We keep losing customers who cook for about ten people at home and find kettle grills too small. I'd like a charcoal barbecue grill with a lid that one person can wheel out of the shed. Plan on 20,000 a year. It leaves us partly built, and the buyer finishes it with ordinary hand tools. It will live outdoors.

Main cooking area at least 0.2 m², with the food 750 to 950 mm off the ground. Ready to cook with the lid shut, it can take up 1.3 m by 0.75 m. Put away, it has to be under 1 m long. Keep it below 35 kg, and don't ask anyone to lift more than 150 N to roll it. It needs room for 10 kg of food on the grill, 10 kg of plates and dishes spread out beside it, and a 15 kg bag of charcoal below. Also a warm place under the lid for 2 kg of finished food, which mustn't slide off when the lid goes up. The lid has to stay open by itself.

Heat control is what should sell it. With food on and 1.5 kg of briquettes burning, the cook should be able to change the distance between fire and food by at least 90 mm, with one hand and under 30 N, end to end in half a minute. It must stay wherever it's left, with the coals within 3° of level. With the lid down we want anything from a slow roast to 250 °C. Topping up charcoal shouldn't mean moving the food, and emptying the ash shouldn't mean taking anything apart. Everything you touch while cooking should be fit for a bare hand.

The designer's answer:

## What the brief fixes

Ten people need 0.2 m² of grate. Two grates, together 569 × 420 mm, give 0.239 m² and are each small enough to lift out. They lead to a firebox of 615 × 460 × 311 mm, which leaves 39 mm beyond each end of a 535 mm fire pan for a lifting mechanism.

The moving fire weighs about 40 N: 18 N of fuel (a little over the brief's 1.5 kg) and roughly 22 N of pan and cradle. That already exceeds the 30 N hand limit, so the lift needs gearing. It must also hold itself.

## Choices that shape the grill

| Question | Chosen | Alternative, and why it loses |
|---|---|---|
| Changing the fire distance | Pan on swinging arms, driven by a screw | A 2:1 hand lever needs 20 N, but 180 mm of hand travel for 90 mm of lift, and a catch released under load. Grates at several heights mean moving hot food. |
| Rolling | Two wheels, two feet, a handle | Four castors need brakes. With two wheels, even 35 kg lifts at 343 × 322 / 772 = 143 N. |
| Side table | Folds down | A fixed one leaves the grill 1,146 mm long in the shed. |
| Refuelling | Front door | A lifting grate section disturbs the food. |
| Ash | A drawer that is also the firebox floor | A fixed floor has to be raked out and holds fat. |
| Warm shelf | Linked to lid and firebox | Fixed to the lid, it would turn 90° with it. |

## Raising a fire with one hand

One shaft lies along the front, ahead of the fire bed. Two 240 mm arms swing from it through 26°, so the pan rises 240 × sin 26° = 105 mm. A link 80 mm below each arm completes a parallelogram and keeps the pan level.

The crank screw pushes a paddle 80 mm below the shaft. Thrust is greatest with the arms level: 40 × 240 / 80 = 120 N. With dry friction of 0.3, an M12 thread needs about 120 × 5.4 × 0.40 = 260 N·mm, or 4.3 N at the 60 mm crank. I allow 10 N for tip friction and dirt. The 2.9° lead angle is well below the friction angle, so the pan stays put.

The stroke takes 22 turns. An M8 thread of 1.25 mm pitch would take 31, over half a minute at a turn a second.

## Air, fuel and ash

Each end panel has a rotary vent opening to about 24 cm². Smoke leaves through a 68 mm flue under a swinging damper. A dial thermometer shows the result.

A short tab on the flue would burn the hand, so the damper has a long one of 304, with the vents' grip 52 mm clear of the flue. I take the tab as a cooling fin, 1 mm thick, on a 250 °C flue in 20 °C air, with 16 W/m·K along it and 10 W/m²K lost from each face. Where the grip begins, cosh 0.74 / cosh 2.60 = 0.19 of the difference is left: 20 + 230 × 0.19 = 64 °C. DC01 would reach about 130 °C. The damper's spring presses with about 45 N, so friction holds 45 × 0.2 × 5.3 = 48 N·mm against the 40 N·mm of the damper's own weight when the lid is open.

The fuel opening is 276 × 116 mm. A lip on the pan bridges most of the gap to it: 11 mm remains with the pan down, 35 mm with it up. The ash tray has drawn, closed corners to hold fat, and slides on the end panels' lower flanges.

## Lid, warm shelf and table

The hinge channels meet at 90°. I estimate that the lid balances near 60°, so its own weight then holds it open. The warming rack hangs on the lid at the rear and stands on two wire legs. It is level at both ends of travel and tilts about 4° between.

The table brackets turn on lower studs, then drop 12 mm so that notches seat on upper studs. There is no separate catch.

## Materials and how they are made

| Pieces | Material | Process, and what it asks |
|---|---|---|
| Firebox panels, door, lid skin | DC01, 0.8 mm | Blank and fold; corner reliefs. Heat-resistant paint after welding |
| Lid ends, ash tray | DC01, 0.8 and 0.6 mm | Draw and trim; generous radii |
| Charcoal pan | DC01, 1 mm | Pierce and fold; black heat-proof coating |
| Hinges, stiffeners, brackets | DC01, mostly 1.2 to 2 mm; table brackets S355MC, 1.5 mm | Stamp; play in punched pivots |
| Legs, shelf, chimney | S235 tube | Saw and drill; rivet nuts in the thin leg walls |
| Shaft, arms, links, paddle | S235 | Saw or stamp; shaft, arms and paddle are welded |
| Grates | 304 wire | Cut, resistance weld, polish |
| Handles, vent discs, damper, rack, lid trim | 304 | Bend or stamp, polish; etch the label in the trim |
| Crank screw, table studs | C10C | Cold head, roll threads |
| Latch cam | Sintered stainless | Press and sinter; cross hole drilled |
| Feet, wheels | PP | Mould; even walls and draft |
| Vent and damper grips; bumpers and leg plugs | Bakelite; silicone | Press in a mould |

Screws, nuts, rivet nuts, clevis and split pins, clips, tube plugs and thermometer are bought.

## What the buyer puts together

Weldments arrive finished, with crank and door already on the front panel.

1. Fit out the lid and the drawer front.
2. Screw the four panels together; add lower hinges and vents.
3. Fit legs, shelf, push handle, feet, axle and wheels.
4. Drop in the shaft with its cradle and pin the links; lay in pan and grates.
5. Set on the lid and pin it, hang the table, slide in the drawer.

## Does it meet the brief?

| Target | Verdict |
|---|---|
| 0.2 m², food at 750–950 mm | Met: 0.239 m², 837 mm |
| 1.3 × 0.75 m in use | Met: 1,146 mm over the tool hooks; 696 mm over the crank, which stands furthest out with the pan lowered |
| Under 1 m stored | Met: 877 mm |
| Under 35 kg | Met by estimate: 29.8 kg, above the 26 kg I aim for |
| Lift under 150 N | Met by estimate: 292 × 322 / 772 = 122 N, weight taken at mid-length and the shelf empty. With the 15 kg bag aboard it is 439 × 322 / 772 = 183 N, so the instructions must have the bag taken off first |
| 90 mm, under 30 N, half a minute, stays put | Met by calculation: 105 mm, about 10 N, 22 turns, self-locking |
| Coals within 3° | Met: about 1° from pivot play and shaft twist |
| 10 kg on the grates | Met when spread: about 15 MPa in the bars; 304 holds about 90 even at 550 °C |
| 15 kg below | Met: 64 MPa even on one slat, of S235's 235 |
| 10 kg beside | Met when spread: about 55 MPa at the notches, of S355MC's 355 |
| 2 kg kept warm | Met for strength, about 13 MPa of the 110 that 304 has at 300 °C; sliding to be tested. The 4° tilt is toward the front edge, where food could slide off a plain rack, so that edge is turned up 15 mm like the rear one |
| Lid stays open | Met by estimate: it opens to 90° and balances near 60° |
| Refuel with food on | Met: charcoal goes in only with the pan in the lower half of its stroke, so the cook first winds it down, and the food stays put. At the bottom the pan's lip is 764 − 105 = 659 mm up, just under the opening, which starts at 660 mm |
| Ash out without dismantling | Met: the drawer slides right out |
| Ordinary hand tools | Met: screwdriver, hex keys, spanners, pliers |
| 20,000 a year | Not shown: pressing and moulding suit it, but tooling and cycle times have to be worked out |
| Bare-hand controls | Not yet met at the vents; the others are to be tested. At the damper, the steel under the Bakelite grip should reach about 64 °C. By the same sum, a vent disc at 250 °C leaves about 150 °C under its grip, whose steel screw head is bare, so the vents' tabs must be lengthened before release |
| Slow roast to 250 °C; life outdoors | To be tested |

Weak spots, still open unless a remedy is given:

- All 10 kg on one outer corner of the table puts about 225 MPa in a notch. DC01 may yield at 140 MPa, and that corner could bend. The brackets are therefore S355MC, which holds 355 / 225 = 1.6 times that load.
- The fire bed is 245 mm deep under 420 mm of grate, so front and rear edges cook more slowly. If less than 0.2 m² browns properly, the pan must be made deeper from front to back.
- Nothing has a gasket, so closing the vents slows the fire but may not put it out. Wheeled into the shed alight, it could burn the shed down, so a label is etched in the lid's stainless trim, beside the handle: "Put away only when the ash is cold". The time that this takes goes under it once tested.
- The open lid carries the chimney about 390 mm behind the firebox. Whether buyers have that room is yet to be asked; if not, the chimney must get shorter.

What I do next:

1. Test the heat of the damper grip and the other controls, food on the moving rack, browning at the grates' edges, 10 kg on a table corner, slow roast to 250 °C, and life outdoors. Time how long a full pan takes to go cold with vents and damper shut, for the label.
2. Hold the release until all these tests pass, the open points above are settled and the label gives that time.

design.py (build123d, millimetres) builds the pieces and their assembly, and ends with product, the parts list, where each made piece names the folder of its shop programs. Its other words: bodies: what moves as one, the first standing still; joins: how the copies of a body hold; joints: a tree, each at 0 in the pose drawn; stops: copies that meet at the end of a range; loops: pins that close a linkage; followers: pushed along until they touch; springs: their two ends; order: each copy with the way it comes from, and how far; show: about six seconds of the product at work; comes_out: pulls right out; carries: the load of its use; yearly: how many are made in a year; spec: the ratings, loads, sizes and flows of such a product; turn: leaves its place by turning. Part 1 of 3:

FILE: design.py
"""Charcoal cart grill with a crank-raised pan. The front is +x; the push handle is at -y, wheels and table at +y."""

from math import asin, cos, degrees, hypot, radians, sin

from build123d import *


SIDES = (-1, 1)
CORNERS = [(sx, sy) for sy in SIDES for sx in SIDES]
PX, NX, PY, NY, PZ, NZ = (1, 0, 0), (-1, 0, 0), (0, 1, 0), (0, -1, 0), (0, 0, 1), (0, 0, -1)
UP, DOWN = (Align.CENTER, Align.CENTER, Align.MIN), (Align.CENTER, Align.CENTER, Align.MAX)
M4, M5, M6 = 4.5, 5.5, 6.6  # clearance holes
PIN_D, PIN_HOLE = 6, 6.3  # pivots in punched holes
SPLIT_SMALL, SPLIT_LARGE, CLIP_HOLE, SPRING_PIN = 1.6, 2, 2, 3  # holes for ISO 1234 split pins, R-clips and ISO 8752 spring pins
TOUCH = 0.04  # crossed grate wires, which sink about 1 mm at their welds, and the screw's nose on the paddle are drawn so far into each other
RIVNUT_HOLE, RIVNUT_HEAD, RIVNUT_CLEAR = 9, 0.6, 11  # M6 blind rivet nut with a reduced head, and a hole that clears the head
M4_WIRE = 3.6  # an M4 thread is rolled up from it

# Firebox
T, THIN = 0.8, 0.6  # sheet
X, Y = 230, 307.5  # half depth, half length
FLOOR_Z, RIM_Z, FRONT_Z = 544, 855, 586
RELIEF = 2.5  # flanges stop this short of a corner
END_RIM, WALL_RIM, TRACK, LAP = 10, 16, 30, 38  # flanges
CORNER_X, CORNER_Z = 221, 844
BEAD_L, BEAD_W, BEAD_H, BEAD_Z = 332, 16, 1, (596, 804)
LEDGE_T, LEDGE_L, LEDGE_W, LEDGE_H, LEDGE_Z = 1, 530, 52, 20, 826
DEFLECTOR_L, DEFLECTOR_SLOPE, DEFLECTOR_Z = 380, 20, 622
BUMPER_X, BUMPER_Y, BUMPER_HOLE = 222, 250, 6
DRAWER_W, DRAWER_L, DRAWER_H, DRAWER_RIM, DRAWER_R, DRAWER_BEND = 609, 458, 36, 8, 30, 3
DRAWER_BEAD, DRAWER_BEADS = (340, 30, 1.5), (170, 3)
FRONT_T, FRONT_H, FRONT_LAP = 1, 54, 28  # the drawer's front
GRATE_W, GRATE_L, BAR_D, BAR_PITCH, BARS = 284, 420, 5, 20, 14
CROSS_D, CROSS_X = 6, (-203, 203)

# Vents
VENT_Z, VENT_D, VENT_T, SECTOR_R, SECTOR_ANGLE, VENT_OPEN = 687, 96, 1.2, (12, 42), 42, 45
TAB_W, TAB_ANGLE, TAB_RISE, TAB_END, KNOB_R = 22, 24, 18, 76, 67  # the rise keeps the grip off the hot panel
KNOB_W, KNOB_L, KNOB_H, KNOB_SKIRT, KNOB_SEAT = 32, 24, 7, 2, 4

# Cart
LEG_W, LEG_D, LEG_R, LEG_WALL, WALL = 50, 30, 2, 1, 0.8  # walls of the legs and of the other tubes
LEG_X, LEG_Y, LEG_TOP, WHEEL_LEG_Z = 205, Y + LEG_D / 2, 760, 66
LEG_SCREW_Z, LEG_PLATE_X, LEG_PLATE_Z, LEG_PLATE_T = (604, 740), (193, 228), (592, 752), 2
FOOT_FLARE, FOOT_WALL, FOOT_Z = 14, 2, (15, 40, 55)
FOOT_SCREW_Z, FOOT_HOLE, FOOT_PILOT = 47, 3.9, 2.7  # ST3.5 tapping screw
DRAIN_D, DRAIN_X = 8, 15
SHELF_Z, END_RAIL, END_RAIL_L, SIDE_RAIL, SIDE_RAIL_X = 162.5, (15, 25), 456, 20, 168
SHELF_SLAT, SHELF_PITCH, SHELF_SLATS = (25, 10), 71, 7
SLEEVE_D, SLEEVE_WALL, SLEEVE_HOLE = 12, 2.5, 12.2  # the tube of shelf sleeves, handle struts and drawer spacers
SLEEVE_L, STRUT_L = END_RAIL[0] - WALL - RIVNUT_HEAD, LEG_D - LEG_WALL
SIDE_RAIL_L, SHELF_SLAT_L = 2 * (Y - END_RAIL[0]), 2 * SIDE_RAIL_X - SIDE_RAIL
WHEEL_D, WHEEL_W, WHEEL_X, HUB_IN, HUB_OUT, SPOKES, LUGS = 175, 40, 265, 34.5, 14, 8, 36
AXLE_D, AXLE_L, AXLE_HOLE, AXLE_PIN_X = 10, 576, 10.5, WHEEL_X + HUB_OUT + 3.5

# Handles: tube, distance between the ends, stand-off, bend radius
PUSH, PULL, HANDLE_WALL = (22, 2 * LEG_X, 110, 44), (18, 270, 60, 30), 1
PUSH_Z, LID_HANDLE_Z, DRAWER_HANDLE_Z = 694, 930, 568
WALL_SCREWS, LEG_SCREWS = [(CORNER_X, CORNER_Z), (LEG_X, PUSH_Z)], [(LEG_X, z) for z in LEG_SCREW_Z]
COLLAR_D, COLLAR_T = 38, 2
BOSS_D, BOSS_L, BOSS_THREAD = 12, 8, 6
CAGE_L, CAGE_WIRES, CAGE_R, CAGE_ANGLE, WIRE_D, WIRE_HOLE, ROD_D, ROD_BEND = 100, 6, 6.3, 32, 2, 2.1, 8, 12
CAP_D, CAP_L, CAP_BORE, CAP_CHAMFER = 18, 9, ROD_D + 0.3, 0.6

# Table, measured outward and upward from its lower studs while it is held level, before it drops into its notches
TABLE_Z, STUD_PITCH, TABLE_DROP = 685, 45, 12
STUD_D, STUD_L, STUD_HEAD, STUD_THREAD, STUD_SHANK, STUD_SOCKET = 9, 4, (15, 4), 6, 16, (4, 3)
SLAT_L, SLAT_W, SLAT_H, SLAT_LIP, SLAT_PITCH, SLAT_FIRST, SLATS = 490, 60, 17, 10, 82, 68, 4
BRACKET_T, BRACKET_TOP, BRACKET_END, BRACKET_TIP = 1.5, 77, 346, 45
STUD_X = LEG_X - LEG_W / 2 - RIVNUT_HEAD
HOOK_X, HOOK_Y, HOOK_TOP, HOOK_THREAD = (-120, -40, 40, 120), 24.5, 7, 12

# Lid
LID_Z, SKIN_Y, LID_FLANGE, LID_HEM, LID_EDGE_R = 858, 305, 12, 14, 3.2
ROOF_R, ROOF_CENTRE, ROOF_ANGLES, REAR_R, FRONT_R = 1250, (-215, -177), (1.5, 19.5), 37, 27
TRIM_H, TRIM_RETURN, TRIM_CLEAR = 40, 13, 1
HINGE_X, HINGE_Y, HINGE_Z, HINGE_T, HINGE_L, HINGE_EAR = -241, 283, 852, 1.5, 66, 8
HINGE_HALF, HINGE_W, HINGE_SCREWS, LID_OPEN = -X - HINGE_X, (21.8, 26), (27, 53), 90
SPACER_D, SPACER_WALL, SPACER_L = 8, 1.2, 2 * HINGE_HALF - HINGE_T
STIFFENER_W, STIFFENER_H, STIFFENER_T, LID_STIFFENER, WALL_STIFFENER, HINGE_PIN_L = 20, 12, 1.5, (8, 182), (-1, 266), 32
CHIMNEY_X, CHIMNEY_Y, CHIMNEY_D, CHIMNEY_TOP, FLUE_D = -104, -200, 73, 1216, 68
FLANGE_L, FLANGE_W, FLANGE_T, FLANGE_SCREW = 124, 88, 1.5, 50
DAMPER_D, DAMPER_T, DAMPER_TAB, DAMPER_HOLE, DAMPER_PIN_L, DAMPER_THREAD = 77, 1, 110, 4.2, 34, 6
DAMPER_KNOB = DAMPER_TAB + KNOB_R - TAB_END  # the tab ends in the same grip as a vent's
DAMPER_PIN_X = CHIMNEY_X - CHIMNEY_D / 2 + WALL + M4_WIRE / 2
SPRING_D, SPRING_WIRE, SPRING_L, SPRING_FREE, DOME_THREAD = 7.5, 1.2, 9, 11.5, 4.8  # the dome nut locks on the pin's end, which sets the spring
DIAL_X, DIAL_HOLE = 120, 8.5
RACK_X, RACK_Z = -141, 939
RACK_SPACER_D, RACK_SPACER_WALL, RACK_SPACER_L = 10, 1.5, 21
RACK_Y, RACK_BACK, RACK_FRONT, RACK_TOP, RACK_END, RACK_SLOT, RACK_SLOTS = 288, -29, 131, 11, 35, (124, 12, 24), 23
STAY_TOP, STAY_FOOT_X, STAY_Y, STAY_END_Y, STAY_BEND = (116, -14), -127, (276, 284), (293, 297), 7.5  # the rack's wire legs, at top and foot
STAY_X, STAY_Z, STAY_PIN_Y = RACK_X + STAY_TOP[0], RACK_Z + STAY_TOP[1], RACK_Y + 1.5
LUG_T, LUG_W, LUG_RISE, LUG_Z = 1.2, 36, 13.5, (-34, -18, 20)  # the brackets in which they stand

# Fuel door
DOOR_X, DOOR_Z, DOOR_W, DOOR_H, DOOR_OPEN = 238, 640, 300, 150, 92.1
OPENING_W, OPENING_Z, DOOR_CLEAR, LATCH_PLATE = 276, (660, 776), 0.6, (50, 90, 2)
DOOR_FACE = DOOR_X - X - DOOR_CLEAR
SILL_T, SILL_W, SILL_H, SILL_Y, DOOR_PIN_Y, DOOR_ROD_L = 1.2, 24, 20, DOOR_W / 2 + 0.6, 153.2, 316
LATCH_Z, LATCH_KNEE, LATCH_ANGLE, LATCH_GRIP = 760, 284, 57, 10
LATCH_SPRING_D, LATCH_WIRE, LATCH_SPRING_L, LATCH_FREE = 13, 1.6, 13, 17  # it pulls the cam against the panel with 50 N
LATCH_WASHER_X = DOOR_X + DOOR_FACE + LATCH_SPRING_L
LATCH_PIN_X = LATCH_WASHER_X + 2.3
LATCH_WAY = Vector(cos(radians(LATCH_ANGLE)), 0, -sin(radians(LATCH_ANGLE)))
CAM_T, CAM_D, CAM_R, CAM_TAIL, CAM_BORE, CAM_X, BUSH_D, BUSH_WALL, BUSH_L = 7, 16, 28, (6, 15), ROD_D + 0.1, X - T, 12, 1.8, 14.5
STOP_AT, STOP_L = ((CAM_D + PIN_D) / 2, 5.5), 22

# Charcoal lift, drawn at the top of its stroke
CRANK_Y, CRANK_Z, CRANK_R, CRANK_X = 245, 724, 60, 240
THREAD, PITCH, TURNS, NOSE_D, NOSE_L, HEAD_D, HEAD_L, ARM_AT, ARM_HOLE = 12, 1.75, 22, 8, 16, 16, 16, 9, ROD_D + 0.1
NUT_D, NUT_L, NUT_RECESS, PLATE_W, PLATE_T, PLATE_SCREWS = 20, 30, (12.5, 2.5), 110, 3, (88, 88, 2, 2)
SHANK_L = NUT_L + TURNS * PITCH
LIFT_Z, LIFT_SWING, SHAFT_D, SHAFT_WALL, SHAFT_L = BEAD_Z[1], 26, 16, 1.5, 592
ARM_L, ARM_T, ARM_Y, ARM_HUB, LINK_W, LINK_DROP = 240, 3, 281, 30, 18, 80  # arms and links lie level, one above the other
PADDLE_W, PADDLE_L, PADDLE_T = 30, 108, 5
RAIL_T, RAIL_L, RAIL_Z, RAIL_FOOT, RAIL_RISE = 1.5, 50, (-LINK_DROP - 14, 20), 14, 19.5
PAN_L, PAN_W, PAN_H, PAN_FLARE, PAN_T, PAN_DROP, PAN_SLOT, PAN_SLOTS = 535, 245, 40, 25, 1, 92, (50, 7), (3, 18)
LIP_W, LIP_L, LIP_RISE = 290, 53, 12
HANGER_T, HANGER_X, HANGER_Y, HANGER_W, HANGER_L, PAN_PIN_L = 2, -70, 278, 26, 282, 12
PAN_RAIL_T, PAN_RAIL_W = 1.2, 16
NOSE_PIN, CRANK_GRIP, PIN_END = SHANK_L + 1.6 + SPRING_PIN / 2, ROD_BEND + 2, 3.2


def nose_reach(lift):
    """From the drive shaft to the centre of the screw's nose, when the arms have swung down so many degrees."""
    lean = radians(lift)
    return ((NOSE_D - SHAFT_D) / 2 + (LIFT_Z - CRANK_Z) * sin(lean)) / cos(lean)


DRIVE_X = CRANK_X - SHANK_L - NOSE_L + NOSE_D / 2 - nose_reach(0) + TOUCH
PIVOT_X, LINK_Z = DRIVE_X - ARM_L, LIFT_Z - LINK_DROP
PAN_X, PAN_Z = PIVOT_X - HANGER_X, LIFT_Z - PAN_DROP
STAY_L = hypot(STAY_X - STAY_FOOT_X, STAY_Z - LIFT_Z)


def at(x, y, z, way=PZ, x_dir=None):
    """A place whose z axis points that way."""
    return Plane(origin=(x, y, z), x_dir=x_dir, z_dir=way).location


def holes(d, way, *points):
    with Locations(*[at(*p, way) for p in points]):
        Hole(d / 2)


def inset(points, by):
    """The corners of a polyline that runs that far to the left of the given one."""
    points = [Vector(p) for p in points]
    left = [Vector(PZ).cross(b - a).normalized() for a, b in zip(points, points[1:])]
    return [p + (m + n) * by / (1 + m.dot(n)) for p, m, n in zip(points, left[:1] + left, left + left[-1:])]


def folded(t, *points, radii=None):
    """Section of a bent sheet: the points run along one face, the metal lies to their left. Inside radii are t unless given."""
    with BuildSketch() as section:
        with BuildLine():
            FilletPolyline(*inset(points, t / 2), radius=[r + t / 2 for r in radii or [t] * (len(points) - 2)])
        trace(line_width=t)
    return section.sketch


def bent(*points, radius):
    """The centre line of a bent rod or tube."""
    with BuildLine() as path:
        FilletPolyline(*points, radius=radius)
    return path.wire()


def swept(path, d, wall=0):
    with BuildPart() as rod:
        with BuildSketch(Plane(path @ 0, z_dir=path % 0)):
            Circle(d / 2)
            if wall:
                Circle(d / 2 - wall, mode=Mode.SUBTRACT)
        sweep(path=path)
    return rod.part


def round_bar(d, length, bore=0, pins=(), pin_d=0):
    """Along z about its middle, with cross holes along x."""
    with BuildPart() as bar:
        Cylinder(d / 2, length)
        if bore:
            Hole(bore / 2)
        if pins:
            holes(pin_d, PX, *[(0, 0, z) for z in pins])
    return bar.part


def coil(d, wire, length):
    with BuildPart() as spring:
        Cylinder(d / 2, length, align=UP)
        Hole(d / 2 - wire)
    return spring.part


def box_tube(w, h, length, wall=WALL):
    with BuildPart() as tube:
        with BuildSketch():
            RectangleRounded(w, h, LEG_R)
            RectangleRounded(w - 2 * wall, h - 2 * wall, LEG_R - wall, mode=Mode.SUBTRACT)
        extrude(amount=length / 2, both=True)
    return tube.part


# ---- Cart

def leg(bottom, handle=False, studs=0):
    """Origin at its top; +y faces the firebox. studs: the side that carries the table."""
    with BuildPart() as tube:
        add(Pos(Z=(bottom - LEG_TOP) / 2) * box_tube(LEG_W, LEG_D, LEG_TOP - bottom, LEG_WALL))
        with Locations(*[at(0, LEG_D / 2, z - LEG_TOP, PY) for z in (SHELF_Z, *LEG_SCREW_Z)]):
            Hole(RIVNUT_HOLE / 2, 2 * LEG_WALL)
        if handle:
            holes(M6, PY, (0, 0, PUSH_Z - LEG_TOP))
            for d, z in ((SLEEVE_HOLE, PUSH_Z), (FOOT_PILOT, FOOT_SCREW_Z)):
                with Locations(at(0, LEG_D / 2, z - LEG_TOP, PY)):
                    Hole(d / 2, 2 * LEG_WALL)
        if studs:
            holes(AXLE_HOLE, PX, (0, 0, WHEEL_D / 2 - LEG_TOP))
            with Locations(*[at(studs * LEG_W / 2, 0, z - LEG_TOP, (studs, 0, 0)) for z in (TABLE_Z, TABLE_Z + STUD_PITCH)]):
                Hole(RIVNUT_HOLE / 2, 2 * LEG_WALL)
    return tube.part


def make_foot_leg():
    return leg(FOOT_WALL, handle=True)


def make_rear_wheel_leg():
    return leg(WHEEL_LEG_Z, studs=-1)


def make_front_wheel_leg():
    return leg(WHEEL_LEG_Z, studs=1)


def make_leg_plate():
    """Backs a lap, out to its fold, under the leg's screws"""
    (x0, x1), (z0, z1) = LEG_PLATE_X, LEG_PLATE_Z
    with BuildPart() as plate:
        with BuildSketch():
            with Locations(((x0 + x1) / 2 - LEG_X, (z0 + z1) / 2 - PUSH_Z)):
                RectangleRounded(x1 - x0, z1 - z0, 3)
        extrude(amount=LEG_PLATE_T / 2, both=True)
        holes(M6, PZ, *[(0, z - PUSH_Z, 0) for z in (PUSH_Z, *LEG_SCREW_Z)])
    return plate.part


def flare(r, *levels):
    """The leg's section, grown all round by so much at each height, with corners of radius r."""
    with BuildPart() as solid:
        for pair in zip(levels, levels[1:]):
            for z, grow in pair:
                with BuildSketch(Plane.XY.offset(z)):
                    RectangleRounded(LEG_W + 2 * grow, LEG_D + 2 * grow, r)
            loft()
    return solid.part


def make_foot(drilled=True):
    skirt, neck, top = FOOT_Z
    w = FOOT_WALL
    with BuildPart() as foot:
        add(flare(3, (0, FOOT_FLARE), (skirt, FOOT_FLARE - 0.3), (neck, w + 0.8), (top, w + 0.5)))
        add(flare(2, (0, FOOT_FLARE - w), (skirt - 0.5, FOOT_FLARE - w - 0.3), (neck - 7, w + 1.7)), mode=Mode.SUBTRACT)
        add(flare(3, (0, w), (neck - 6, w + 0.5)))  # socket
        add(flare(LEG_R, (w, 0.2), (top, 0.7)), mode=Mode.SUBTRACT)  # slides on; the screw flexes the wall against the leg
        holes(DRAIN_D, PZ, *[(s * DRAIN_X, 0, 0) for s in SIDES])
        if drilled:
            with Locations(at(0, LEG_D / 2, FOOT_SCREW_Z, PY)):
                Hole(FOOT_HOLE / 2, 2 * w)
    return foot.part


def make_leg_plug():
    """Two ribs are squeezed in the tube."""
    with BuildPart() as plug:
        with BuildSketch():
            RectangleRounded(LEG_W, LEG_D, LEG_R)
        extrude(amount=3)
        fillet(plug.edges().group_by(Axis.Z)[-1], 1)
        add(flare(1.5, *[(z, rib - LEG_WALL) for z, rib in ((-12, -0.5), (-8, 0.6), (-7, 0), (-4, 0.6), (-3, 0), (0, 0))]))
        add(flare(1, (-12, -2.7), (0.5, -3)), mode=Mode.SUBTRACT)
    return plug.part


def make_shelf_end_rail():
    """+x lies against the legs."""
    with BuildPart() as rail:
        add(box_tube(*END_RAIL, END_RAIL_L))
        holes(M6, PX, *[(0, 0, s * LEG_X) for s in SIDES])
        with Locations(*[at(END_RAIL[0] / 2, 0, s * LEG_X, PX) for s in SIDES]):
            Hole(SLEEVE_HOLE / 2, 2 * WALL)
    return rail.part


def make_shelf_sleeve():
    """Keeps a screw from crushing the end rail, which lies flat on the leg"""
    return round_bar(SLEEVE_D, SLEEVE_L, SLEEVE_D - 2 * SLEEVE_WALL)


def make_shelf_side_rail():
    return box_tube(SIDE_RAIL, SIDE_RAIL, SIDE_RAIL_L)


def make_shelf_slat():
    return box_tube(*SHELF_SLAT, SHELF_SLAT_L)


def make_axle():
    return round_bar(AXLE_D, AXLE_L, pins=(-AXLE_PIN_X, AXLE_PIN_X), pin_d=SPLIT_LARGE)


def make_wheel():
    """The long end of the hub, +z, is the spacer."""
    tread, rim, hub, bore, half, web = WHEEL_D / 2 - 2.5, 66, 8.5, AXLE_D / 2 + 0.15, WHEEL_W / 2, 1.5
    with BuildPart() as wheel:
        with BuildSketch(Plane.XZ):
            Polygon((bore, 0), (bore + 0.2, -HUB_OUT), (hub - 0.3, -HUB_OUT), (hub, 0), (hub - 0.5, HUB_IN), (bore + 0.3, HUB_IN), align=None)
            for r, h in ((tread, half), (rim, half - 2)):
                Polygon((r - 3, 0), (r - 2.6, -h), (r - 0.4, -h), (r, 0), (r - 0.4, h), (r - 2.6, h), align=None)
            with Locations(((hub + tread - 2) / 2, 0)):
                Rectangle(tread - hub, 2 * web)
        revolve(axis=Axis.Z)
        extrude(sectors(SPOKES, 24, rim - 6, 26, 180 / SPOKES), web, both=True, mode=Mode.SUBTRACT)
        for side in SIDES:
            with BuildSketch():
                with PolarLocations((hub + rim - 3) / 2, SPOKES):
                    Rectangle(rim - hub, 2)
            extrude(amount=side * 10, taper=1)
            with BuildSketch():
                with PolarLocations(tread + 0.45, LUGS, (side + 1) * 90 / LUGS):  # staggered tread
                    Rectangle(4, 8)
            extrude(amount=side * half, taper=1)
    return wheel.part


def handle_path(d, span, reach, bend):
    return bent((-span / 2, 0, 0), (-span / 2, 0, reach), (span / 2, 0, reach), (span / 2, 0, 0), radius=bend)


def make_push_handle():
    return swept(handle_path(*PUSH), PUSH[0], HANDLE_WALL)


def make_pull_handle():
    return swept(handle_path(*PULL), PULL[0], HANDLE_WALL)


def make_handle_collar():
    return make_washer(M6, COLLAR_D, COLLAR_T)


def make_handle_boss():
    """Tapped M6, inside the tube's end"""
    return round_bar(BOSS_D, BOSS_L, BOSS_THREAD)


def make_handle_strut():
    """Inside the leg: the push handle's screw clamps through it"""
    return round_bar(SLEEVE_D, STRUT_L, SLEEVE_D - 2 * SLEEVE_WALL)


# ---- Table

def slat(hooks=()):
    """Origin in the middle of the plane on which its lips lie."""
    w, l = SLAT_W / 2, SLAT_L / 2
    with BuildPart() as part:
        extrude(Plane.YZ * folded(THIN, (w - SLAT_LIP, 0), (w, 0), (w, SLAT_H), (-w, SLAT_H), (-w, 0), (SLAT_LIP - w, 0)), l - 2, both=True)
        extrude(Plane.XZ * folded(THIN, (l, 0), (l, SLAT_H), (-l, SLAT_H), (-l, 0)), w - 2, both=True)
        for x in hooks:
            with Locations((x, HOOK_Y, 0)):
                Hole(M4 / 2, 2 * THIN)
    return part.part


def make_table_slat():
    return slat()


def make_hook_slat():
    return slat(HOOK_X)

def make_table_bracket():
    """Origin on the lower stud. The heel lies against the firebox when the table hangs."""
    heel, slot, notch = LEG_Y - Y, STUD_D + 0.5, STUD_PITCH + TABLE_DROP
    with BuildPart() as bracket:
        with BuildSketch():
            with BuildLine():
                FilletPolyline((1 - heel, -heel), (TABLE_Z - FLOOR_Z, -heel), (BRACKET_END, BRACKET_TOP - BRACKET_TIP), (BRACKET_END, BRACKET_TOP), (1 - heel, BRACKET_TOP),
                               (1 - heel, STUD_PITCH + slot / 2 + 0.5), (-slot / 2, STUD_PITCH + slot / 2 + 0.5), (-slot / 2, notch + STUD_D / 2), (slot / 2, notch + STUD_D / 2),
                               (slot / 2, STUD_PITCH - 9), (1 - heel, STUD_PITCH - 9), radius=[heel - 0.5, 50, 5, 2, 8, 2, 2, STUD_D / 2, STUD_D / 2, 4, 2], close=True)
            make_face()
            with Locations((0, TABLE_DROP / 2)):
                SlotCenterToCenter(TABLE_DROP, slot, rotation=90, mode=Mode.SUBTRACT)
        extrude(amount=BRACKET_T / 2, both=True)
    return bracket.part


def make_table_stud():
    """A shoulder screw, M6"""
    with BuildPart() as stud:
        Cylinder(STUD_THREAD / 2, STUD_SHANK, align=DOWN)
        Cylinder(STUD_D / 2, STUD_L, align=UP)
        with Locations((0, 0, STUD_L)):
            Cylinder(STUD_HEAD[0] / 2, STUD_HEAD[1], align=UP)
        chamfer(stud.edges().sort_by(Axis.Z)[-1], 1)
        with BuildSketch(Plane.XY.offset(STUD_L + STUD_HEAD[1])):
            RegularPolygon(STUD_SOCKET[0] / 2, 6, major_radius=False)
        extrude(amount=-STUD_SOCKET[1], mode=Mode.SUBTRACT)
    return stud.part


def hook_path():
    return bent((0, 0, HOOK_TOP), (0, 0, -36), (0, 23, -13), radius=7)


def threaded_wire(wire, top, length):
    """With an M4 thread rolled on its upper end."""
    with BuildPart() as part:
        add(wire)
        with Locations((0, 0, top)):
            Cylinder(2, length, align=DOWN)
    return part.part


def make_tool_hook():
    return threaded_wire(swept(hook_path(), M4_WIRE), HOOK_TOP, HOOK_THREAD)

# ---- Firebox

def sectors(count, inner, outer, angle, start=0):
    with BuildSketch() as one:
        Polygon((0, 0), *[Vector(2 * outer, 0).rotate(Axis.Z, s * angle / 2) for s in SIDES], align=None)
        Circle(outer, mode=Mode.INTERSECT)
        Circle(inner, mode=Mode.SUBTRACT)
        fillet(one.vertices(), 1.5)
    with BuildSketch() as ring:
        with PolarLocations(0, count, start):
            add(one.sketch)
    return ring.sketch


def beads(y):
    """The end panel's two pressed beads, standing on its outer (0) or inner (T) face."""
    with BuildPart() as both:
        with BuildSketch(*[Plane((0, y, z - FLOOR_Z), PX, PY) for z in BEAD_Z]):
            RectangleRounded(BEAD_L + 2 * BEAD_H, BEAD_W + 2 * BEAD_H, 6 + BEAD_H)
        extrude(amount=BEAD_H, taper=45)
    return both.part


def make_end_panel(beaded=True):
    """Origin in the middle of the outer face's lower edge; +y is inside."""
    h = RIM_Z - FLOOR_Z
    with BuildPart() as panel:
        extrude(Plane.YZ * folded(T, (END_RIM, h), (0, h), (0, 0), (TRACK, 0)), X - WALL_RIM - 1, both=True)
        with Locations((0, T / 2, h / 2)):
            Box(2 * X, T, h - 5 * T)
        if beaded:
            add(beads(T))
            add(beads(0), mode=Mode.SUBTRACT)
        extrude(Plane((0, 0, VENT_Z - FLOOR_Z), PX, PY) * sectors(4, *SECTOR_R, SECTOR_ANGLE, VENT_OPEN), T, mode=Mode.SUBTRACT)
        holes(M5, PY, (0, 0, VENT_Z - FLOOR_Z))
        holes(M6, PY, *[(s * x, 0, z - FLOOR_Z) for s in SIDES for x, z in WALL_SCREWS])
        holes(RIVNUT_CLEAR, PY, *[(s * x, 0, z - FLOOR_Z) for s in SIDES for x, z in LEG_SCREWS])  # so that the legs lie flat on it
    return panel.part


def long_panel(bottom):
    """A tray open to -x; origin on its outer face, level with the rim"""
    h, w = RIM_Z - bottom, Y - T
    with BuildPart() as panel:
        extrude(Plane.XZ * folded(T, (-WALL_RIM, -h), (0, -h), (0, 0), (-WALL_RIM, 0)), w - RELIEF, both=True)
        extrude(Plane.XY.offset(-h / 2) * folded(T, (-LAP, -w), (0, -w), (0, w), (-LAP, w)), h / 2 - RELIEF, both=True)
        holes(M6, PY, *[(x - X, 0, z - RIM_Z) for x, z in WALL_SCREWS + LEG_SCREWS])
    return panel.part


def make_rear_panel():
    with BuildPart() as panel:
        add(long_panel(FLOOR_Z))
        holes(M5, PX, *[(0, s * HINGE_Y, HINGE_Z - d - RIM_Z) for s in SIDES for d in HINGE_SCREWS])
    return panel.part


def make_front_panel():
    with BuildPart() as panel:
        add(long_panel(FRONT_Z))
        with BuildSketch(Plane.YZ):
            with Locations((0, sum(OPENING_Z) / 2 - RIM_Z)):
                RectangleRounded(OPENING_W, OPENING_Z[1] - OPENING_Z[0], 12)
        extrude(amount=-T, mode=Mode.SUBTRACT)
        holes(NUT_D + 1, PX, (0, CRANK_Y, CRANK_Z - RIM_Z))
        with Locations(at(0, CRANK_Y, CRANK_Z - RIM_Z, PX, PY)), GridLocations(*PLATE_SCREWS):
            Hole(M5 / 2)
        with Locations(*[(BUMPER_X - X, s * BUMPER_Y, 0) for s in SIDES]):
            Hole(BUMPER_HOLE / 2, 2 * T)
    return panel.part


def make_grate_ledge():
    with BuildPart() as ledge:
        extrude(Plane.XZ * folded(LEDGE_T, (0, -LEDGE_H), (0, 0), (-LEDGE_W, 0)), LEDGE_L / 2, both=True)
    return ledge.part


def make_deflector():
    with BuildPart() as sheet:
        extrude(Plane.YZ * folded(THIN, (0, 12), (0, -12), (DEFLECTOR_SLOPE, -12 - DEFLECTOR_SLOPE)), DEFLECTOR_L / 2, both=True)
    return sheet.part


def make_bumper():
    gap, neck = LID_Z - RIM_Z, BUMPER_HOLE / 2
    with BuildPart() as bumper:
        with BuildSketch(Plane.XZ):
            Polygon((0, gap), (0, -5), (neck - 1, -5), (neck + 0.7, -T - 0.7), (neck + 0.7, -T), (neck, -T), (neck, 0), (5.5, 0), (5.5, gap - 1), (4.5, gap), align=None)
        revolve(axis=Axis.Z)
    return bumper.part


def drawer_form(wall):
    """The solid above the drawer's underside (wall 0) or its upper face (wall THIN)."""
    (length, width, high), (pitch, count) = DRAWER_BEAD, DRAWER_BEADS
    rim, side = DRAWER_H - THIN + wall, 2 * (DRAWER_RIM + wall)
    with BuildPart() as form:
        with BuildSketch(Plane.XY.offset(wall)):
            RectangleRounded(DRAWER_L - side, DRAWER_W - side, DRAWER_R - wall)
        extrude(amount=rim - wall)
        fillet(form.edges().group_by(Axis.Z)[0], DRAWER_BEND + THIN - wall)
        with Locations((0, 0, rim)):
            Box(DRAWER_L + 160, DRAWER_W + 160, 20, align=UP)
        fillet(form.faces().filter_by(Plane.XY).sort_by(Axis.Z)[1].inner_wires()[0].edges(), DRAWER_BEND + wall)
        with BuildSketch(Plane.XY.offset(wall)):
            with GridLocations(0, pitch, 1, count):
                RectangleRounded(length, width, 12)
        extrude(amount=high, taper=45, mode=Mode.SUBTRACT)
    return form.part


def make_ash_drawer():
    """A drawn tray with closed corners; the round corners of its rim lead it past the rear panel's laps. Origin under its middle"""
    with BuildPart() as drawer:
        with BuildSketch():
            RectangleRounded(DRAWER_L, DRAWER_W, DRAWER_R + DRAWER_RIM)
        extrude(amount=DRAWER_H + 1)
        add(drawer_form(0), mode=Mode.INTERSECT)
        add(drawer_form(THIN), mode=Mode.SUBTRACT)
        with Locations(*[at(DRAWER_L / 2, s * PULL[1] / 2, DRAWER_HANDLE_Z - FLOOR_Z - T, PX) for s in SIDES]):
            Hole(M6 / 2, 2 * DRAWER_RIM)
    return drawer.part


def make_drawer_front():
    """Welded under the tray's floor and along its rim, it makes a closed beam of the tray's front wall. Origin in its inside corner"""
    t, w = FRONT_T, DRAWER_W / 2
    with BuildPart() as front:
        extrude(Plane.XZ * folded(t, (-FRONT_LAP, -t), (t, -t), (t, FRONT_H)), w - 2, both=True)
        with Locations((t / 2, 0, FRONT_H)):
            Box(t, 2 * w + 3, FRONT_H - RELIEF, align=DOWN)
        with Locations(*[(-FRONT_LAP, s * Y, 0) for s in SIDES]):  # the flange stops short of the tracks
            Box(2 * (FRONT_LAP - WALL_RIM), 2 * (TRACK + 6), 3 * t, mode=Mode.SUBTRACT)
        holes(M6, PX, *[(0, s * PULL[1] / 2, DRAWER_HANDLE_Z - FLOOR_Z - T) for s in SIDES])
    return front.part


def make_drawer_spacer():
    """Between the tray and its front, round each screw of the handle"""
    return round_bar(SLEEVE_D, DRAWER_RIM, SLEEVE_D - 2 * SLEEVE_WALL)


def make_grate_bar():
    return round_bar(BAR_D, GRATE_L)


def make_grate_cross_rod():
    return round_bar(CROSS_D, GRATE_W)


def make_vent_disc():
    """Its tab lies along +y."""
    r = VENT_D / 2
    with BuildPart() as disc:
        Cylinder(r, VENT_T, align=UP)
        extrude(Plane.YZ * folded(VENT_T, (r - 4, 0), (r + 3, 0), (r + 5, TAB_RISE), (TAB_END, TAB_RISE)), TAB_W / 2, both=True)
        extrude(sectors(4, *SECTOR_R, SECTOR_ANGLE, -TAB_ANGLE), VENT_T, mode=Mode.SUBTRACT)
        holes(M5, PZ, (0, 0, 0))
        holes(M4, PZ, (0, KNOB_R, 0))
    return disc.part


def make_vent_grip():
    """Sits astride the tab, whose face is z = 0."""
    with BuildPart() as grip:
        with BuildSketch():
            RectangleRounded(KNOB_W, KNOB_L, 4)
        extrude(amount=-KNOB_SKIRT)
        extrude(grip.faces().sort_by(Axis.Z)[-1], KNOB_H, taper=3)
        fillet(grip.edges().group_by(Axis.Z)[-1], 2)
        with Locations((0, TAB_END - KNOB_R + 0.3, 0)):
            Box(TAB_W + 0.4, KNOB_L, KNOB_SKIRT, align=(Align.CENTER, Align.MAX, Align.MAX), mode=Mode.SUBTRACT)
        with Locations((0, 0, KNOB_SEAT)):
            Cone(4.3, 4.5, KNOB_H - KNOB_SEAT, align=UP, mode=Mode.SUBTRACT)
        Cone(M4 / 2 - 0.05, M4 / 2 + 0.05, KNOB_SEAT, align=UP, mode=Mode.SUBTRACT)
    return grip.part


# ---- Fuel door

def make_door():
    """Origin on its pivot. Its lower edge is curled round the pivot, close to the panel; shut, its top flange meets the panel"""
    w, r = DOOR_W / 2, DOOR_FACE
    with BuildPart() as door:
        with BuildSketch(Plane.XZ):
            add(folded(T, (r, 0), (r, DOOR_H), (X - DOOR_X, DOOR_H)))
            with BuildLine():
                CenterArc((0, 0), r - T / 2, 180, 180)
            trace(line_width=T)
        extrude(amount=w - RELIEF, both=True)
        extrude(folded(T, (-r, -w), (r, -w), (r, w), (-r, w)), DOOR_H - RELIEF, PZ)
        with Locations(*[at(0, s * (w - T / 2), 0, PY) for s in SIDES]):
            Cylinder(r - RELIEF + T / 2, T)
        holes(PIN_HOLE, PY, (0, 0, 0))
        holes(ROD_D + 0.5, PX, (0, 0, LATCH_Z - DOOR_Z))
    return door.part


def make_latch_plate():
    """Stiffens the door round the bush, up to its top flange"""
    width, height, t = LATCH_PLATE
    with BuildPart() as plate:
        with BuildSketch():
            with Locations((0, DOOR_Z + DOOR_H - RELIEF - LATCH_Z - height / 2)):
                RectangleRounded(width, height, 4)
        extrude(amount=-t)
        Hole(BUSH_D / 2 + 0.1)
        holes(PIN_D + 0.2, PZ, (*STOP_AT, 0))
    return plate.part


def make_door_sill():
    """Carries the door's rod, and the open door lies on it. Origin on the pivot"""
    back, top, y, ear = X - DOOR_X, -DOOR_FACE - DOOR_CLEAR, SILL_Y + SILL_T, 5.7
    with BuildPart() as sill:
        extrude(Plane.XZ * folded(SILL_T, (back + SILL_W, top), (back, top), (back, top - SILL_H)), SILL_Y - 2, both=True)
        extrude(Plane.YZ.offset(back + 3) * folded(SILL_T, (-y, 0), (-y, top - SILL_T), (y, top - SILL_T), (y, 0)), SILL_W - 3, PX)
        with Locations(*[at(0, s * (y - SILL_T / 2), 0, PY) for s in SIDES]):
            Cylinder(ear, SILL_T)
        holes(PIN_HOLE, PY, (0, 0, 0))
    return sill.part


def make_door_rod():
    return round_bar(PIN_D, DOOR_ROD_L, pins=(-DOOR_PIN_Y, DOOR_PIN_Y), pin_d=SPLIT_SMALL)


def make_latch_bush():
    return round_bar(BUSH_D, BUSH_L, BUSH_D - 2 * BUSH_WALL)


def make_latch_stop():
    """The cam's nose meets it when shut, and its tail a quarter turn on"""
    return round_bar(PIN_D, STOP_L)


def make_latch_spring():
    return coil(LATCH_SPRING_D, LATCH_WIRE, LATCH_SPRING_L)


def make_latch_cam(drilled=True):
    """The bevels of its nose ride up behind the front panel, and the spring holds z = 0 against it"""
    width, reach = CAM_TAIL
    with BuildPart() as cam:
        with BuildSketch():
            with Locations((0, (CAM_R - CAM_D / 2) / 2)):
                SlotOverall(CAM_R + CAM_D / 2, CAM_D, rotation=90)
            with Locations((STOP_AT[1] - PIN_D / 2, 0)):
                RectangleRounded(width, reach, 2, align=Align.MAX)
        extrude(amount=-CAM_T)
        with BuildSketch(Plane.XZ.offset(-CAM_D / 2)):
            Polygon((-3, 0), (-7, -1.5), (-CAM_D, -1.5), (-CAM_D, 0), align=None)
            mirror(about=Plane.YZ)
        extrude(amount=-CAM_R, mode=Mode.SUBTRACT)
        Hole(CAM_BORE / 2)
        if drilled:
            holes(SPRING_PIN, PX, (0, 0, -CAM_T / 2))
    return cam.part


def latch_path():
    """Origin at its knee."""
    return bent((CAM_X - CAM_T - 2 - LATCH_KNEE, 0, 0), (0, 0, 0), LATCH_WAY * (LATCH_GRIP + CAGE_L + 3), radius=ROD_BEND)


def make_door_handle():
    with BuildPart() as rod:
        add(swept(latch_path(), ROD_D))
        holes(SPRING_PIN, PY, (CAM_X - CAM_T / 2 - LATCH_KNEE, 0, 0))
        holes(SPLIT_LARGE, PY, (LATCH_PIN_X - LATCH_KNEE, 0, 0))
    return rod.part


def make_grip_cap():
    with BuildPart() as cap:
        Cylinder(CAP_D / 2, CAP_L)
        chamfer(cap.edges().filter_by(GeomType.CIRCLE), CAP_CHAMFER)
        Hole(CAP_BORE / 2)
        with PolarLocations(CAGE_R, CAGE_WIRES):
            Hole(WIRE_HOLE / 2)
    return cap.part


def wire_path():
    """Along z, bowed out toward +x."""
    knee = CAP_L + 2
    bow = (CAGE_L / 2 - knee) * sin(radians(CAGE_ANGLE)) / cos(radians(CAGE_ANGLE))
    return bent((0, 0, 0), (0, 0, knee), (bow, 0, CAGE_L / 2), (0, 0, CAGE_L - knee), (0, 0, CAGE_L), radius=[4, 65, 4])


def make_grip_wire():
    return swept(wire_path(), WIRE_D)


# ---- Charcoal lift

def make_crank_screw():
    """M12 x 1.75, with a round nose that pushes the paddle. Origin under its head"""
    with BuildPart() as screw:
        Cylinder(HEAD_D / 2, HEAD_L, align=UP)
        chamfer(screw.edges().sort_by(Axis.Z)[-1], 1)
        Cylinder(THREAD / 2, SHANK_L, align=DOWN)
        Cylinder(NOSE_D / 2, SHANK_L + NOSE_L - NOSE_D / 2, align=DOWN)
        with Locations((0, 0, NOSE_D / 2 - SHANK_L - NOSE_L)):
            Sphere(NOSE_D / 2)
        holes(ARM_HOLE, PX, (0, 0, ARM_AT))
        holes(SPRING_PIN, PX, (0, 0, -NOSE_PIN))
    return screw.part


def crank_path():
    """Origin on the screw's axis."""
    return bent((0, 0, HEAD_D / 2 + 1), (0, 0, -CRANK_R), (CRANK_GRIP + CAGE_L + 4.3, 0, -CRANK_R), radius=ROD_BEND)


def make_crank_arm():
    with BuildPart() as arm:
        add(swept(crank_path(), ROD_D))
        chamfer(arm.faces().filter_by(GeomType.PLANE).edges(), 0.5)
    return arm.part


def make_crank_nut():
    """Its recess clears the thread's run-out, so that the screw's head seats."""
    with BuildPart() as nut:
        Cylinder(NUT_D / 2, NUT_L)
        with Locations((0, 0, NUT_L / 2)):
            CounterBoreHole(THREAD / 2, NUT_RECESS[0] / 2, NUT_RECESS[1])
    return nut.part


def crank_plate(t, bore):
    with BuildPart() as plate:
        with BuildSketch():
            RectangleRounded(PLATE_W, PLATE_W, 10)
        extrude(amount=t)
        Hole(bore / 2)
        with GridLocations(*PLATE_SCREWS):
            Hole(M5 / 2)
    return plate.part


def make_nut_plate():
    return crank_plate(PLATE_T, NUT_D + 0.2)


def make_crank_bezel():
    return crank_plate(THIN, NUT_D + 1)


def drop_slot(width, depth):
    """Rises from a round end on the y axis, and begins at y = depth."""
    with BuildPart() as slot:
        with BuildSketch(Plane.XZ.offset(-depth)):
            with Locations((0, 25)):
                SlotCenterToCenter(50, width, rotation=90)
        extrude(amount=-25)
    return slot.part


def make_lift_rail():
    """A hat section astride the upper bead, with a slot that the shaft drops into; origin on the panel, on the shaft's axis."""
    low, high = RAIL_Z
    with BuildPart() as rail:
        extrude(Plane.YZ * folded(RAIL_T, (0, high + RAIL_FOOT), (0, high), (RAIL_RISE, high), (RAIL_RISE, low), (0, low), (0, low - RAIL_FOOT)), RAIL_L / 2, both=True)
        add(drop_slot(SHAFT_D + 0.5, Y - T - SHAFT_L / 2 - 2), mode=Mode.SUBTRACT)
        holes(PIN_D + 0.1, PY, (0, 0, -LINK_DROP))
    return rail.part


def make_lift_shaft():
    return round_bar(SHAFT_D, SHAFT_L, SHAFT_D - 2 * SHAFT_WALL)


def make_lift_arm():
    with BuildPart() as arm:
        with BuildSketch():
            with BuildLine():
                hub, eye = CenterArc((0, 0), ARM_HUB / 2, 90, 180), CenterArc((ARM_L, 0), LINK_W / 2, 270, 180)
                Line(hub @ 1, eye @ 0)
                Line(eye @ 1, hub @ 0)
            make_face()
        extrude(amount=ARM_T / 2, both=True)
        Hole(SHAFT_D / 2 + 0.1)
        holes(PIN_HOLE, PZ, (ARM_L, 0, 0))
    return arm.part


def make_lift_link():
    """Under an arm and as long, it keeps the pan level."""
    with BuildPart() as link:
        with BuildSketch():
            with Locations((ARM_L / 2, 0)):
                SlotCenterToCenter(ARM_L, LINK_W)
        extrude(amount=ARM_T / 2, both=True)
        holes(PIN_HOLE, PZ, (0, 0, 0), (ARM_L, 0, 0))
    return link.part


def make_paddle():
    """Hangs behind the shaft, which lies along y, 8 from its upper end."""
    with BuildPart() as paddle:
        with BuildSketch():
            with Locations((PADDLE_L / 2 - 8, 0)):
                RectangleRounded(PADDLE_L, PADDLE_W, 4)
        extrude(amount=-PADDLE_T)
    return paddle.part


def make_pan_hanger():
    """An end of the pan's cradle; origin under the middle of the pan."""
    with BuildPart() as hanger:
        with BuildSketch():
            with Locations((0, HANGER_W / 2 - 6)):
                RectangleRounded(HANGER_L, HANGER_W, 4)
            with Locations((HANGER_X, PAN_DROP - LINK_DROP / 2)):
                SlotCenterToCenter(LINK_DROP, HANGER_W, rotation=90)
        extrude(amount=HANGER_T / 2, both=True)
        holes(PIN_HOLE, PZ, *[(HANGER_X, PAN_DROP - drop, 0) for drop in (0, LINK_DROP)])
    return hanger.part


def make_pan_rail():
    """Ties the hangers together; a lower edge of the pan lies loose in it. Origin under that edge."""
    t, w = PAN_RAIL_T, PAN_RAIL_W
    with BuildPart() as rail:
        extrude(Plane.XZ * folded(t, (-w, -t), (t + 0.5, -t), (t + 0.5 + w * PAN_FLARE / PAN_H, w - t)), HANGER_Y, both=True)
    return rail.part

def make_charcoal_pan():
    """Its long walls flare from the fire bed, and a lip on the front one reaches toward the fuel door."""
    w, l, rim = PAN_W / 2, PAN_L / 2, PAN_W / 2 + PAN_FLARE
    knee = Vector(w, 0) + Vector(PAN_FLARE, PAN_H) * 1.05
    with BuildPart() as pan:
        extrude(Plane.YZ * folded(PAN_T, (-l, PAN_H), (-l, 0), (l, 0), (l, PAN_H)), rim, both=True)
        with BuildSketch(Plane.XZ):
            Polygon((3 - w, 0), (w - 3, 0), (w - 3, 3), (rim - 2, PAN_H), (2 - rim, PAN_H), (3 - w, 3), align=None)
        extrude(amount=l, both=True, mode=Mode.INTERSECT)
        extrude(Plane.XZ * folded(PAN_T, (-rim, PAN_H), (-w, 0), (w, 0), (rim, PAN_H)), l - 3, both=True)
        extrude(Plane.XZ * folded(PAN_T, (0, 0), (w, 0), knee, (rim + LIP_L, PAN_H + LIP_RISE)), LIP_W / 2, both=True)
        with BuildSketch():
            with GridLocations(72, 28, *PAN_SLOTS):
                SlotOverall(*PAN_SLOT)
        extrude(amount=PAN_T, mode=Mode.SUBTRACT)
    return pan.part


# ---- Lid; skin and ends have their origin in the plane of its lower edge

def lid_corners():
    """Front, crown and rear corners of the tangents to the roof's arc, as x, z."""
    (cx, cz), (a, b) = ROOF_CENTRE, map(radians, ROOF_ANGLES)
    crown, mid = ROOF_R / cos((b - a) / 2), (a + b) / 2
    front, rear = [(x, cz - LID_Z + (ROOF_R - (x - cx) * sin(lean)) / cos(lean)) for x, lean in ((X, b), (-X, a))]
    return [front, (cx + crown * sin(mid), cz - LID_Z + crown * cos(mid)), rear]


def roof(x, y):
    """The place on the roof above x, y, with z along its normal."""
    lean = asin((x - ROOF_CENTRE[0]) / ROOF_R)
    return Pos(x, y, ROOF_CENTRE[1] + ROOF_R * cos(lean) - LID_Z) * Rot(Y=degrees(lean))


def make_lid_skin():
    with BuildPart() as skin:
        extrude(Plane.XZ * folded(T, (X - LID_HEM, 0), (X, 0), *lid_corners(), (-X, 0), (LID_HEM - X, 0), radii=[T, FRONT_R, ROOF_R - T, REAR_R, T]), SKIN_Y, both=True)
        with Locations(*[(0, s * Y, 0) for s in SIDES]):  # the lower flanges stop short of the lid ends
            Box(3 * X, 2 * (LID_FLANGE + 1), 2 * RELIEF, mode=Mode.SUBTRACT)
        chimney = roof(CHIMNEY_X, CHIMNEY_Y)
        for d, place in [(FLUE_D, chimney), (DIAL_HOLE, roof(DIAL_X, 0)), *[(M6, chimney * Pos(Y=s * FLANGE_SCREW)) for s in SIDES],
                         *[(M6, at(X, s * PULL[1] / 2, LID_HANDLE_Z - LID_Z, PX)) for s in SIDES],
                         *[(M5, at(-X, s * HINGE_Y, HINGE_Z + d - LID_Z, NX)) for s in SIDES for d in HINGE_SCREWS]]:
            with Locations(place):
                Hole(d / 2, 3)
    return skin.part

def lid_end_form(side, wall, depth):
    """The solid inside a lid end's outer face (wall 0) or inner face (wall T); the outer face is y = 0."""
    corners = inset([(0, -T), (X, -T), *lid_corners(), (-X, -T), (0, -T)], T + wall)[1:-1]
    with BuildPart() as form:
        with BuildSketch(Plane.XZ.offset(side * wall)):
            with BuildLine():
                FilletPolyline(*corners, radius=[r - wall for r in (5, FRONT_R, ROOF_R - T, REAR_R, 5)], close=True)
            make_face()
        extrude(amount=side * (depth - wall))
        fillet(form.faces().sort_by(Axis((0, 0, 0), (0, side, 0)))[-1].edges(), LID_EDGE_R - wall)
    return form.part


def lid_end(side):
    with BuildPart() as end:
        add(lid_end_form(side, 0, LID_FLANGE))
        add(lid_end_form(side, T, 2 * LID_FLANGE), mode=Mode.SUBTRACT)
        holes(M6, PY, (RACK_X, 0, RACK_Z - LID_Z))
    return end.part


def make_left_lid_end():
    return lid_end(-1)


def make_right_lid_end():
    return lid_end(1)


def make_trim_strip():
    """The label is etched in its face, between the handle and the -y end"""
    y = Y + TRIM_CLEAR + THIN
    with BuildPart() as trim:
        extrude(folded(THIN, (-TRIM_RETURN, -y), (THIN, -y), (THIN, y), (-TRIM_RETURN, y)), TRIM_H / 2, both=True)
        holes(M6, PX, *[(0, s * PULL[1] / 2, 0) for s in SIDES])
    return trim.part


def hinge_half(width, gap):
    """A channel along +z from its pin, open to +x. Its back starts gap from the pin; the two backs meet when the lid is open."""
    a, w, ear = HINGE_HALF, width / 2, HINGE_EAR
    with BuildPart() as half:
        extrude(Plane.XY.offset(-ear) * folded(HINGE_T, (a, w), (-a, w), (-a, -w), (a, -w)), HINGE_L + ear, PZ)
        with BuildSketch(Plane.XZ):
            with BuildLine():
                Polyline((ear - 1, 0), (ear - 1, 5), (a, 8), (a, HINGE_L), (1 - ear, HINGE_L - 4), (-a, HINGE_L - 4), (-a, gap), (1 - ear, gap), (1 - ear, 0))
                ThreePointArc((1 - ear, 0), (0, 1 - ear), (ear - 1, 0))
            make_face()
        extrude(amount=w, both=True, mode=Mode.INTERSECT)
        holes(PIN_HOLE, PY, (0, 0, 0))
        holes(M5, PX, *[(0, 0, z) for z in HINGE_SCREWS])
    return half.part


def make_upper_hinge():
    return hinge_half(HINGE_W[0], HINGE_EAR)


def make_lower_hinge():
    return hinge_half(HINGE_W[1], HINGE_HALF)


def make_hinge_spacer():
    """Inside the channel, round each screw"""
    return round_bar(SPACER_D, SPACER_L, SPACER_D - 2 * SPACER_WALL)


def stiffener(start, end):
    """A channel inside the sheet, which carries a hinge's moment to the folds. Along +z from the pin's height, open to +x"""
    w = STIFFENER_W / 2
    with BuildPart() as channel:
        extrude(Plane.XY.offset(start) * folded(STIFFENER_T, (STIFFENER_H, w), (0, w), (0, -w), (STIFFENER_H, -w)), end - start, PZ)
        holes(M5, PX, *[(0, 0, z) for z in HINGE_SCREWS])
    return channel.part


def make_lid_stiffener():
    return stiffener(*LID_STIFFENER)


def make_wall_stiffener():
    return stiffener(*WALL_STIFFENER)


CHIMNEY_SEAT = Pos(Z=LID_Z) * roof(CHIMNEY_X, CHIMNEY_Y)
CHIMNEY_LEAN = degrees(asin((CHIMNEY_X - ROOF_CENTRE[0]) / ROOF_R))
CHIMNEY_L = CHIMNEY_TOP - CHIMNEY_SEAT.position.Z - FLANGE_T / cos(radians(CHIMNEY_LEAN))


def make_chimney():
    """Origin at its top; its foot is mitred to the roof."""
    with BuildPart() as tube:
        Cylinder(CHIMNEY_D / 2, CHIMNEY_L + 10, align=DOWN)
        Hole(CHIMNEY_D / 2 - WALL)
        split(bisect_by=Plane(Pos(Z=-CHIMNEY_L) * Rot(Y=CHIMNEY_LEAN)))
    return tube.part


def make_chimney_flange():
    with BuildPart() as flange:
        with BuildSketch():
            SlotOverall(FLANGE_L, FLANGE_W, rotation=90)
        extrude(amount=FLANGE_T)
        Hole(FLUE_D / 2)
        holes(M6, PZ, *[(0, s * FLANGE_SCREW, 0) for s in SIDES])
    return flange.part


def make_damper():
    """Its tab, along +x, holds the grip clear of the hot flue"""
    with BuildPart() as damper:
        with BuildSketch():
            Circle(DAMPER_D / 2)
            with Locations((DAMPER_TAB / 2, 0)):
                Rectangle(DAMPER_TAB, TAB_W)
        extrude(amount=DAMPER_T)
        holes(DAMPER_HOLE, PZ, (DAMPER_PIN_X - CHIMNEY_X, 0, 0))
        holes(M4, PZ, (DAMPER_KNOB, 0, 0))
    return damper.part


def make_damper_pin():
    return threaded_wire(round_bar(M4_WIRE, DAMPER_PIN_L), DAMPER_PIN_L / 2, DAMPER_THREAD)


def make_damper_spring():
    return coil(SPRING_D, SPRING_WIRE, SPRING_L)


def make_warming_rack():
    """Origin on the axis of its bolts, which it hooks over"""
    mid, half, low = (RACK_BACK + RACK_FRONT) / 2, (RACK_FRONT - RACK_BACK) / 2, RACK_TOP - RACK_END
    length, width, pitch = RACK_SLOT
    with BuildPart() as rack:
        extrude(Plane.XZ * folded(T, (RACK_FRONT, RACK_TOP + 15), (RACK_FRONT, RACK_TOP), (RACK_BACK, RACK_TOP), (RACK_BACK, RACK_TOP + 15)), RACK_Y - RELIEF, both=True)
        extrude(Plane.YZ.offset(mid) * folded(T, (RACK_Y, low), (RACK_Y, RACK_TOP), (-RACK_Y, RACK_TOP), (-RACK_Y, low)), half - RELIEF, both=True)
        with BuildSketch(Plane.XY.offset(RACK_TOP)):
            with Locations((mid, 0)), GridLocations(0, pitch, 1, RACK_SLOTS):
                SlotOverall(length, width)
        extrude(amount=-T, mode=Mode.SUBTRACT)
        with BuildSketch(Plane.XZ):
            with Locations((0, -RACK_END / 2)):
                SlotCenterToCenter(RACK_END, RACK_SPACER_D + 0.3, rotation=90)
        extrude(amount=RACK_Y, both=True, mode=Mode.SUBTRACT)
        holes(PIN_HOLE, PY, (STAY_TOP[0], 0, STAY_TOP[1]))
    return rack.part


def make_rack_spacer():
    """Clamped to the lid's end by a bolt and a flange nut; the rack turns on it"""
    return round_bar(RACK_SPACER_D, RACK_SPACER_L, RACK_SPACER_D - 2 * RACK_SPACER_WALL)


def make_rack_bracket():
    """A rack leg stands in its slot; origin on the panel, on the axis of the leg's foot"""
    low, step, high = LUG_Z
    with BuildPart() as bracket:
        extrude(Plane.YZ * folded(LUG_T, (LUG_RISE, high), (LUG_RISE, step), (0, step), (0, low)), LUG_W / 2, both=True)
        add(drop_slot(PIN_HOLE, 0), mode=Mode.SUBTRACT)
    return bracket.part


def stay_path():
    """From its foot along x; both ends point outward, along +y."""
    top, foot, top_end, foot_end = (y - STAY_Y[1] for y in STAY_Y + STAY_END_Y)
    return bent((0, foot_end), (0, foot), (STAY_L, top), (STAY_L, top_end), radius=STAY_BEND)


def make_rack_leg():
    with BuildPart() as wire:
        add(swept(stay_path(), PIN_D))
        holes(SPLIT_SMALL, PZ, (STAY_L, STAY_PIN_Y - STAY_Y[1], 0))
    return wire.part


# ---- Bought parts

def make_screw(d, length, button=False):
    """Pan head, or ISO 7380 button head."""
    head, high = (9.5, 2.75) if button else {3.5: (6.6, 2.9), 4: (8, 3.1), 5: (9.5, 3.7), 6: (12, 4.6)}[d]
    with BuildPart() as screw:
        Cylinder(head / 2, high, align=UP)
        fillet(screw.edges().sort_by(Axis.Z)[-1], (0.85 if button else 0.6) * high)
        Cylinder(d / 2, length, align=DOWN)
        with BuildSketch(Plane.XY.offset(high)):
            if button:
                RegularPolygon(1.5, 6, major_radius=False)
            else:
                Rectangle(d, d / 5)
                Rectangle(d / 5, d)
        extrude(amount=-high / 2, mode=Mode.SUBTRACT)
    return screw.part


NUTS = {4: (7, 3.2), 5: (8, 4.7), 8: (13, 4)}  # across flats, height; M8 is a thin nut
FLANGE_NUTS = {4: (7, 4.6, 10), 5: (8, 5, 11.8), 6: (10, 6, 14.2)}  # DIN 6923: across flats, height, flange


def make_nut(d, dome=False):
    with BuildPart() as nut:
        with BuildSketch():
            RegularPolygon(NUTS[d][0] / 2, 6, major_radius=False)
        extrude(amount=NUTS[d][1])
        if dome:
            Cylinder(3.3, 8, align=UP)
            fillet(nut.edges().sort_by(Axis.Z)[-1], 3)
        Hole(d / 2, DOME_THREAD if dome else None)
    return nut.part


def make_flange_nut(d):
    flats, high, flange = FLANGE_NUTS[d]
    with BuildPart() as nut:
        with BuildSketch():
            RegularPolygon(flats / 2, 6, major_radius=False)
        extrude(amount=high)
        Cylinder(flange / 2, d / 5, align=UP)
        Hole(d / 2)
    return nut.part
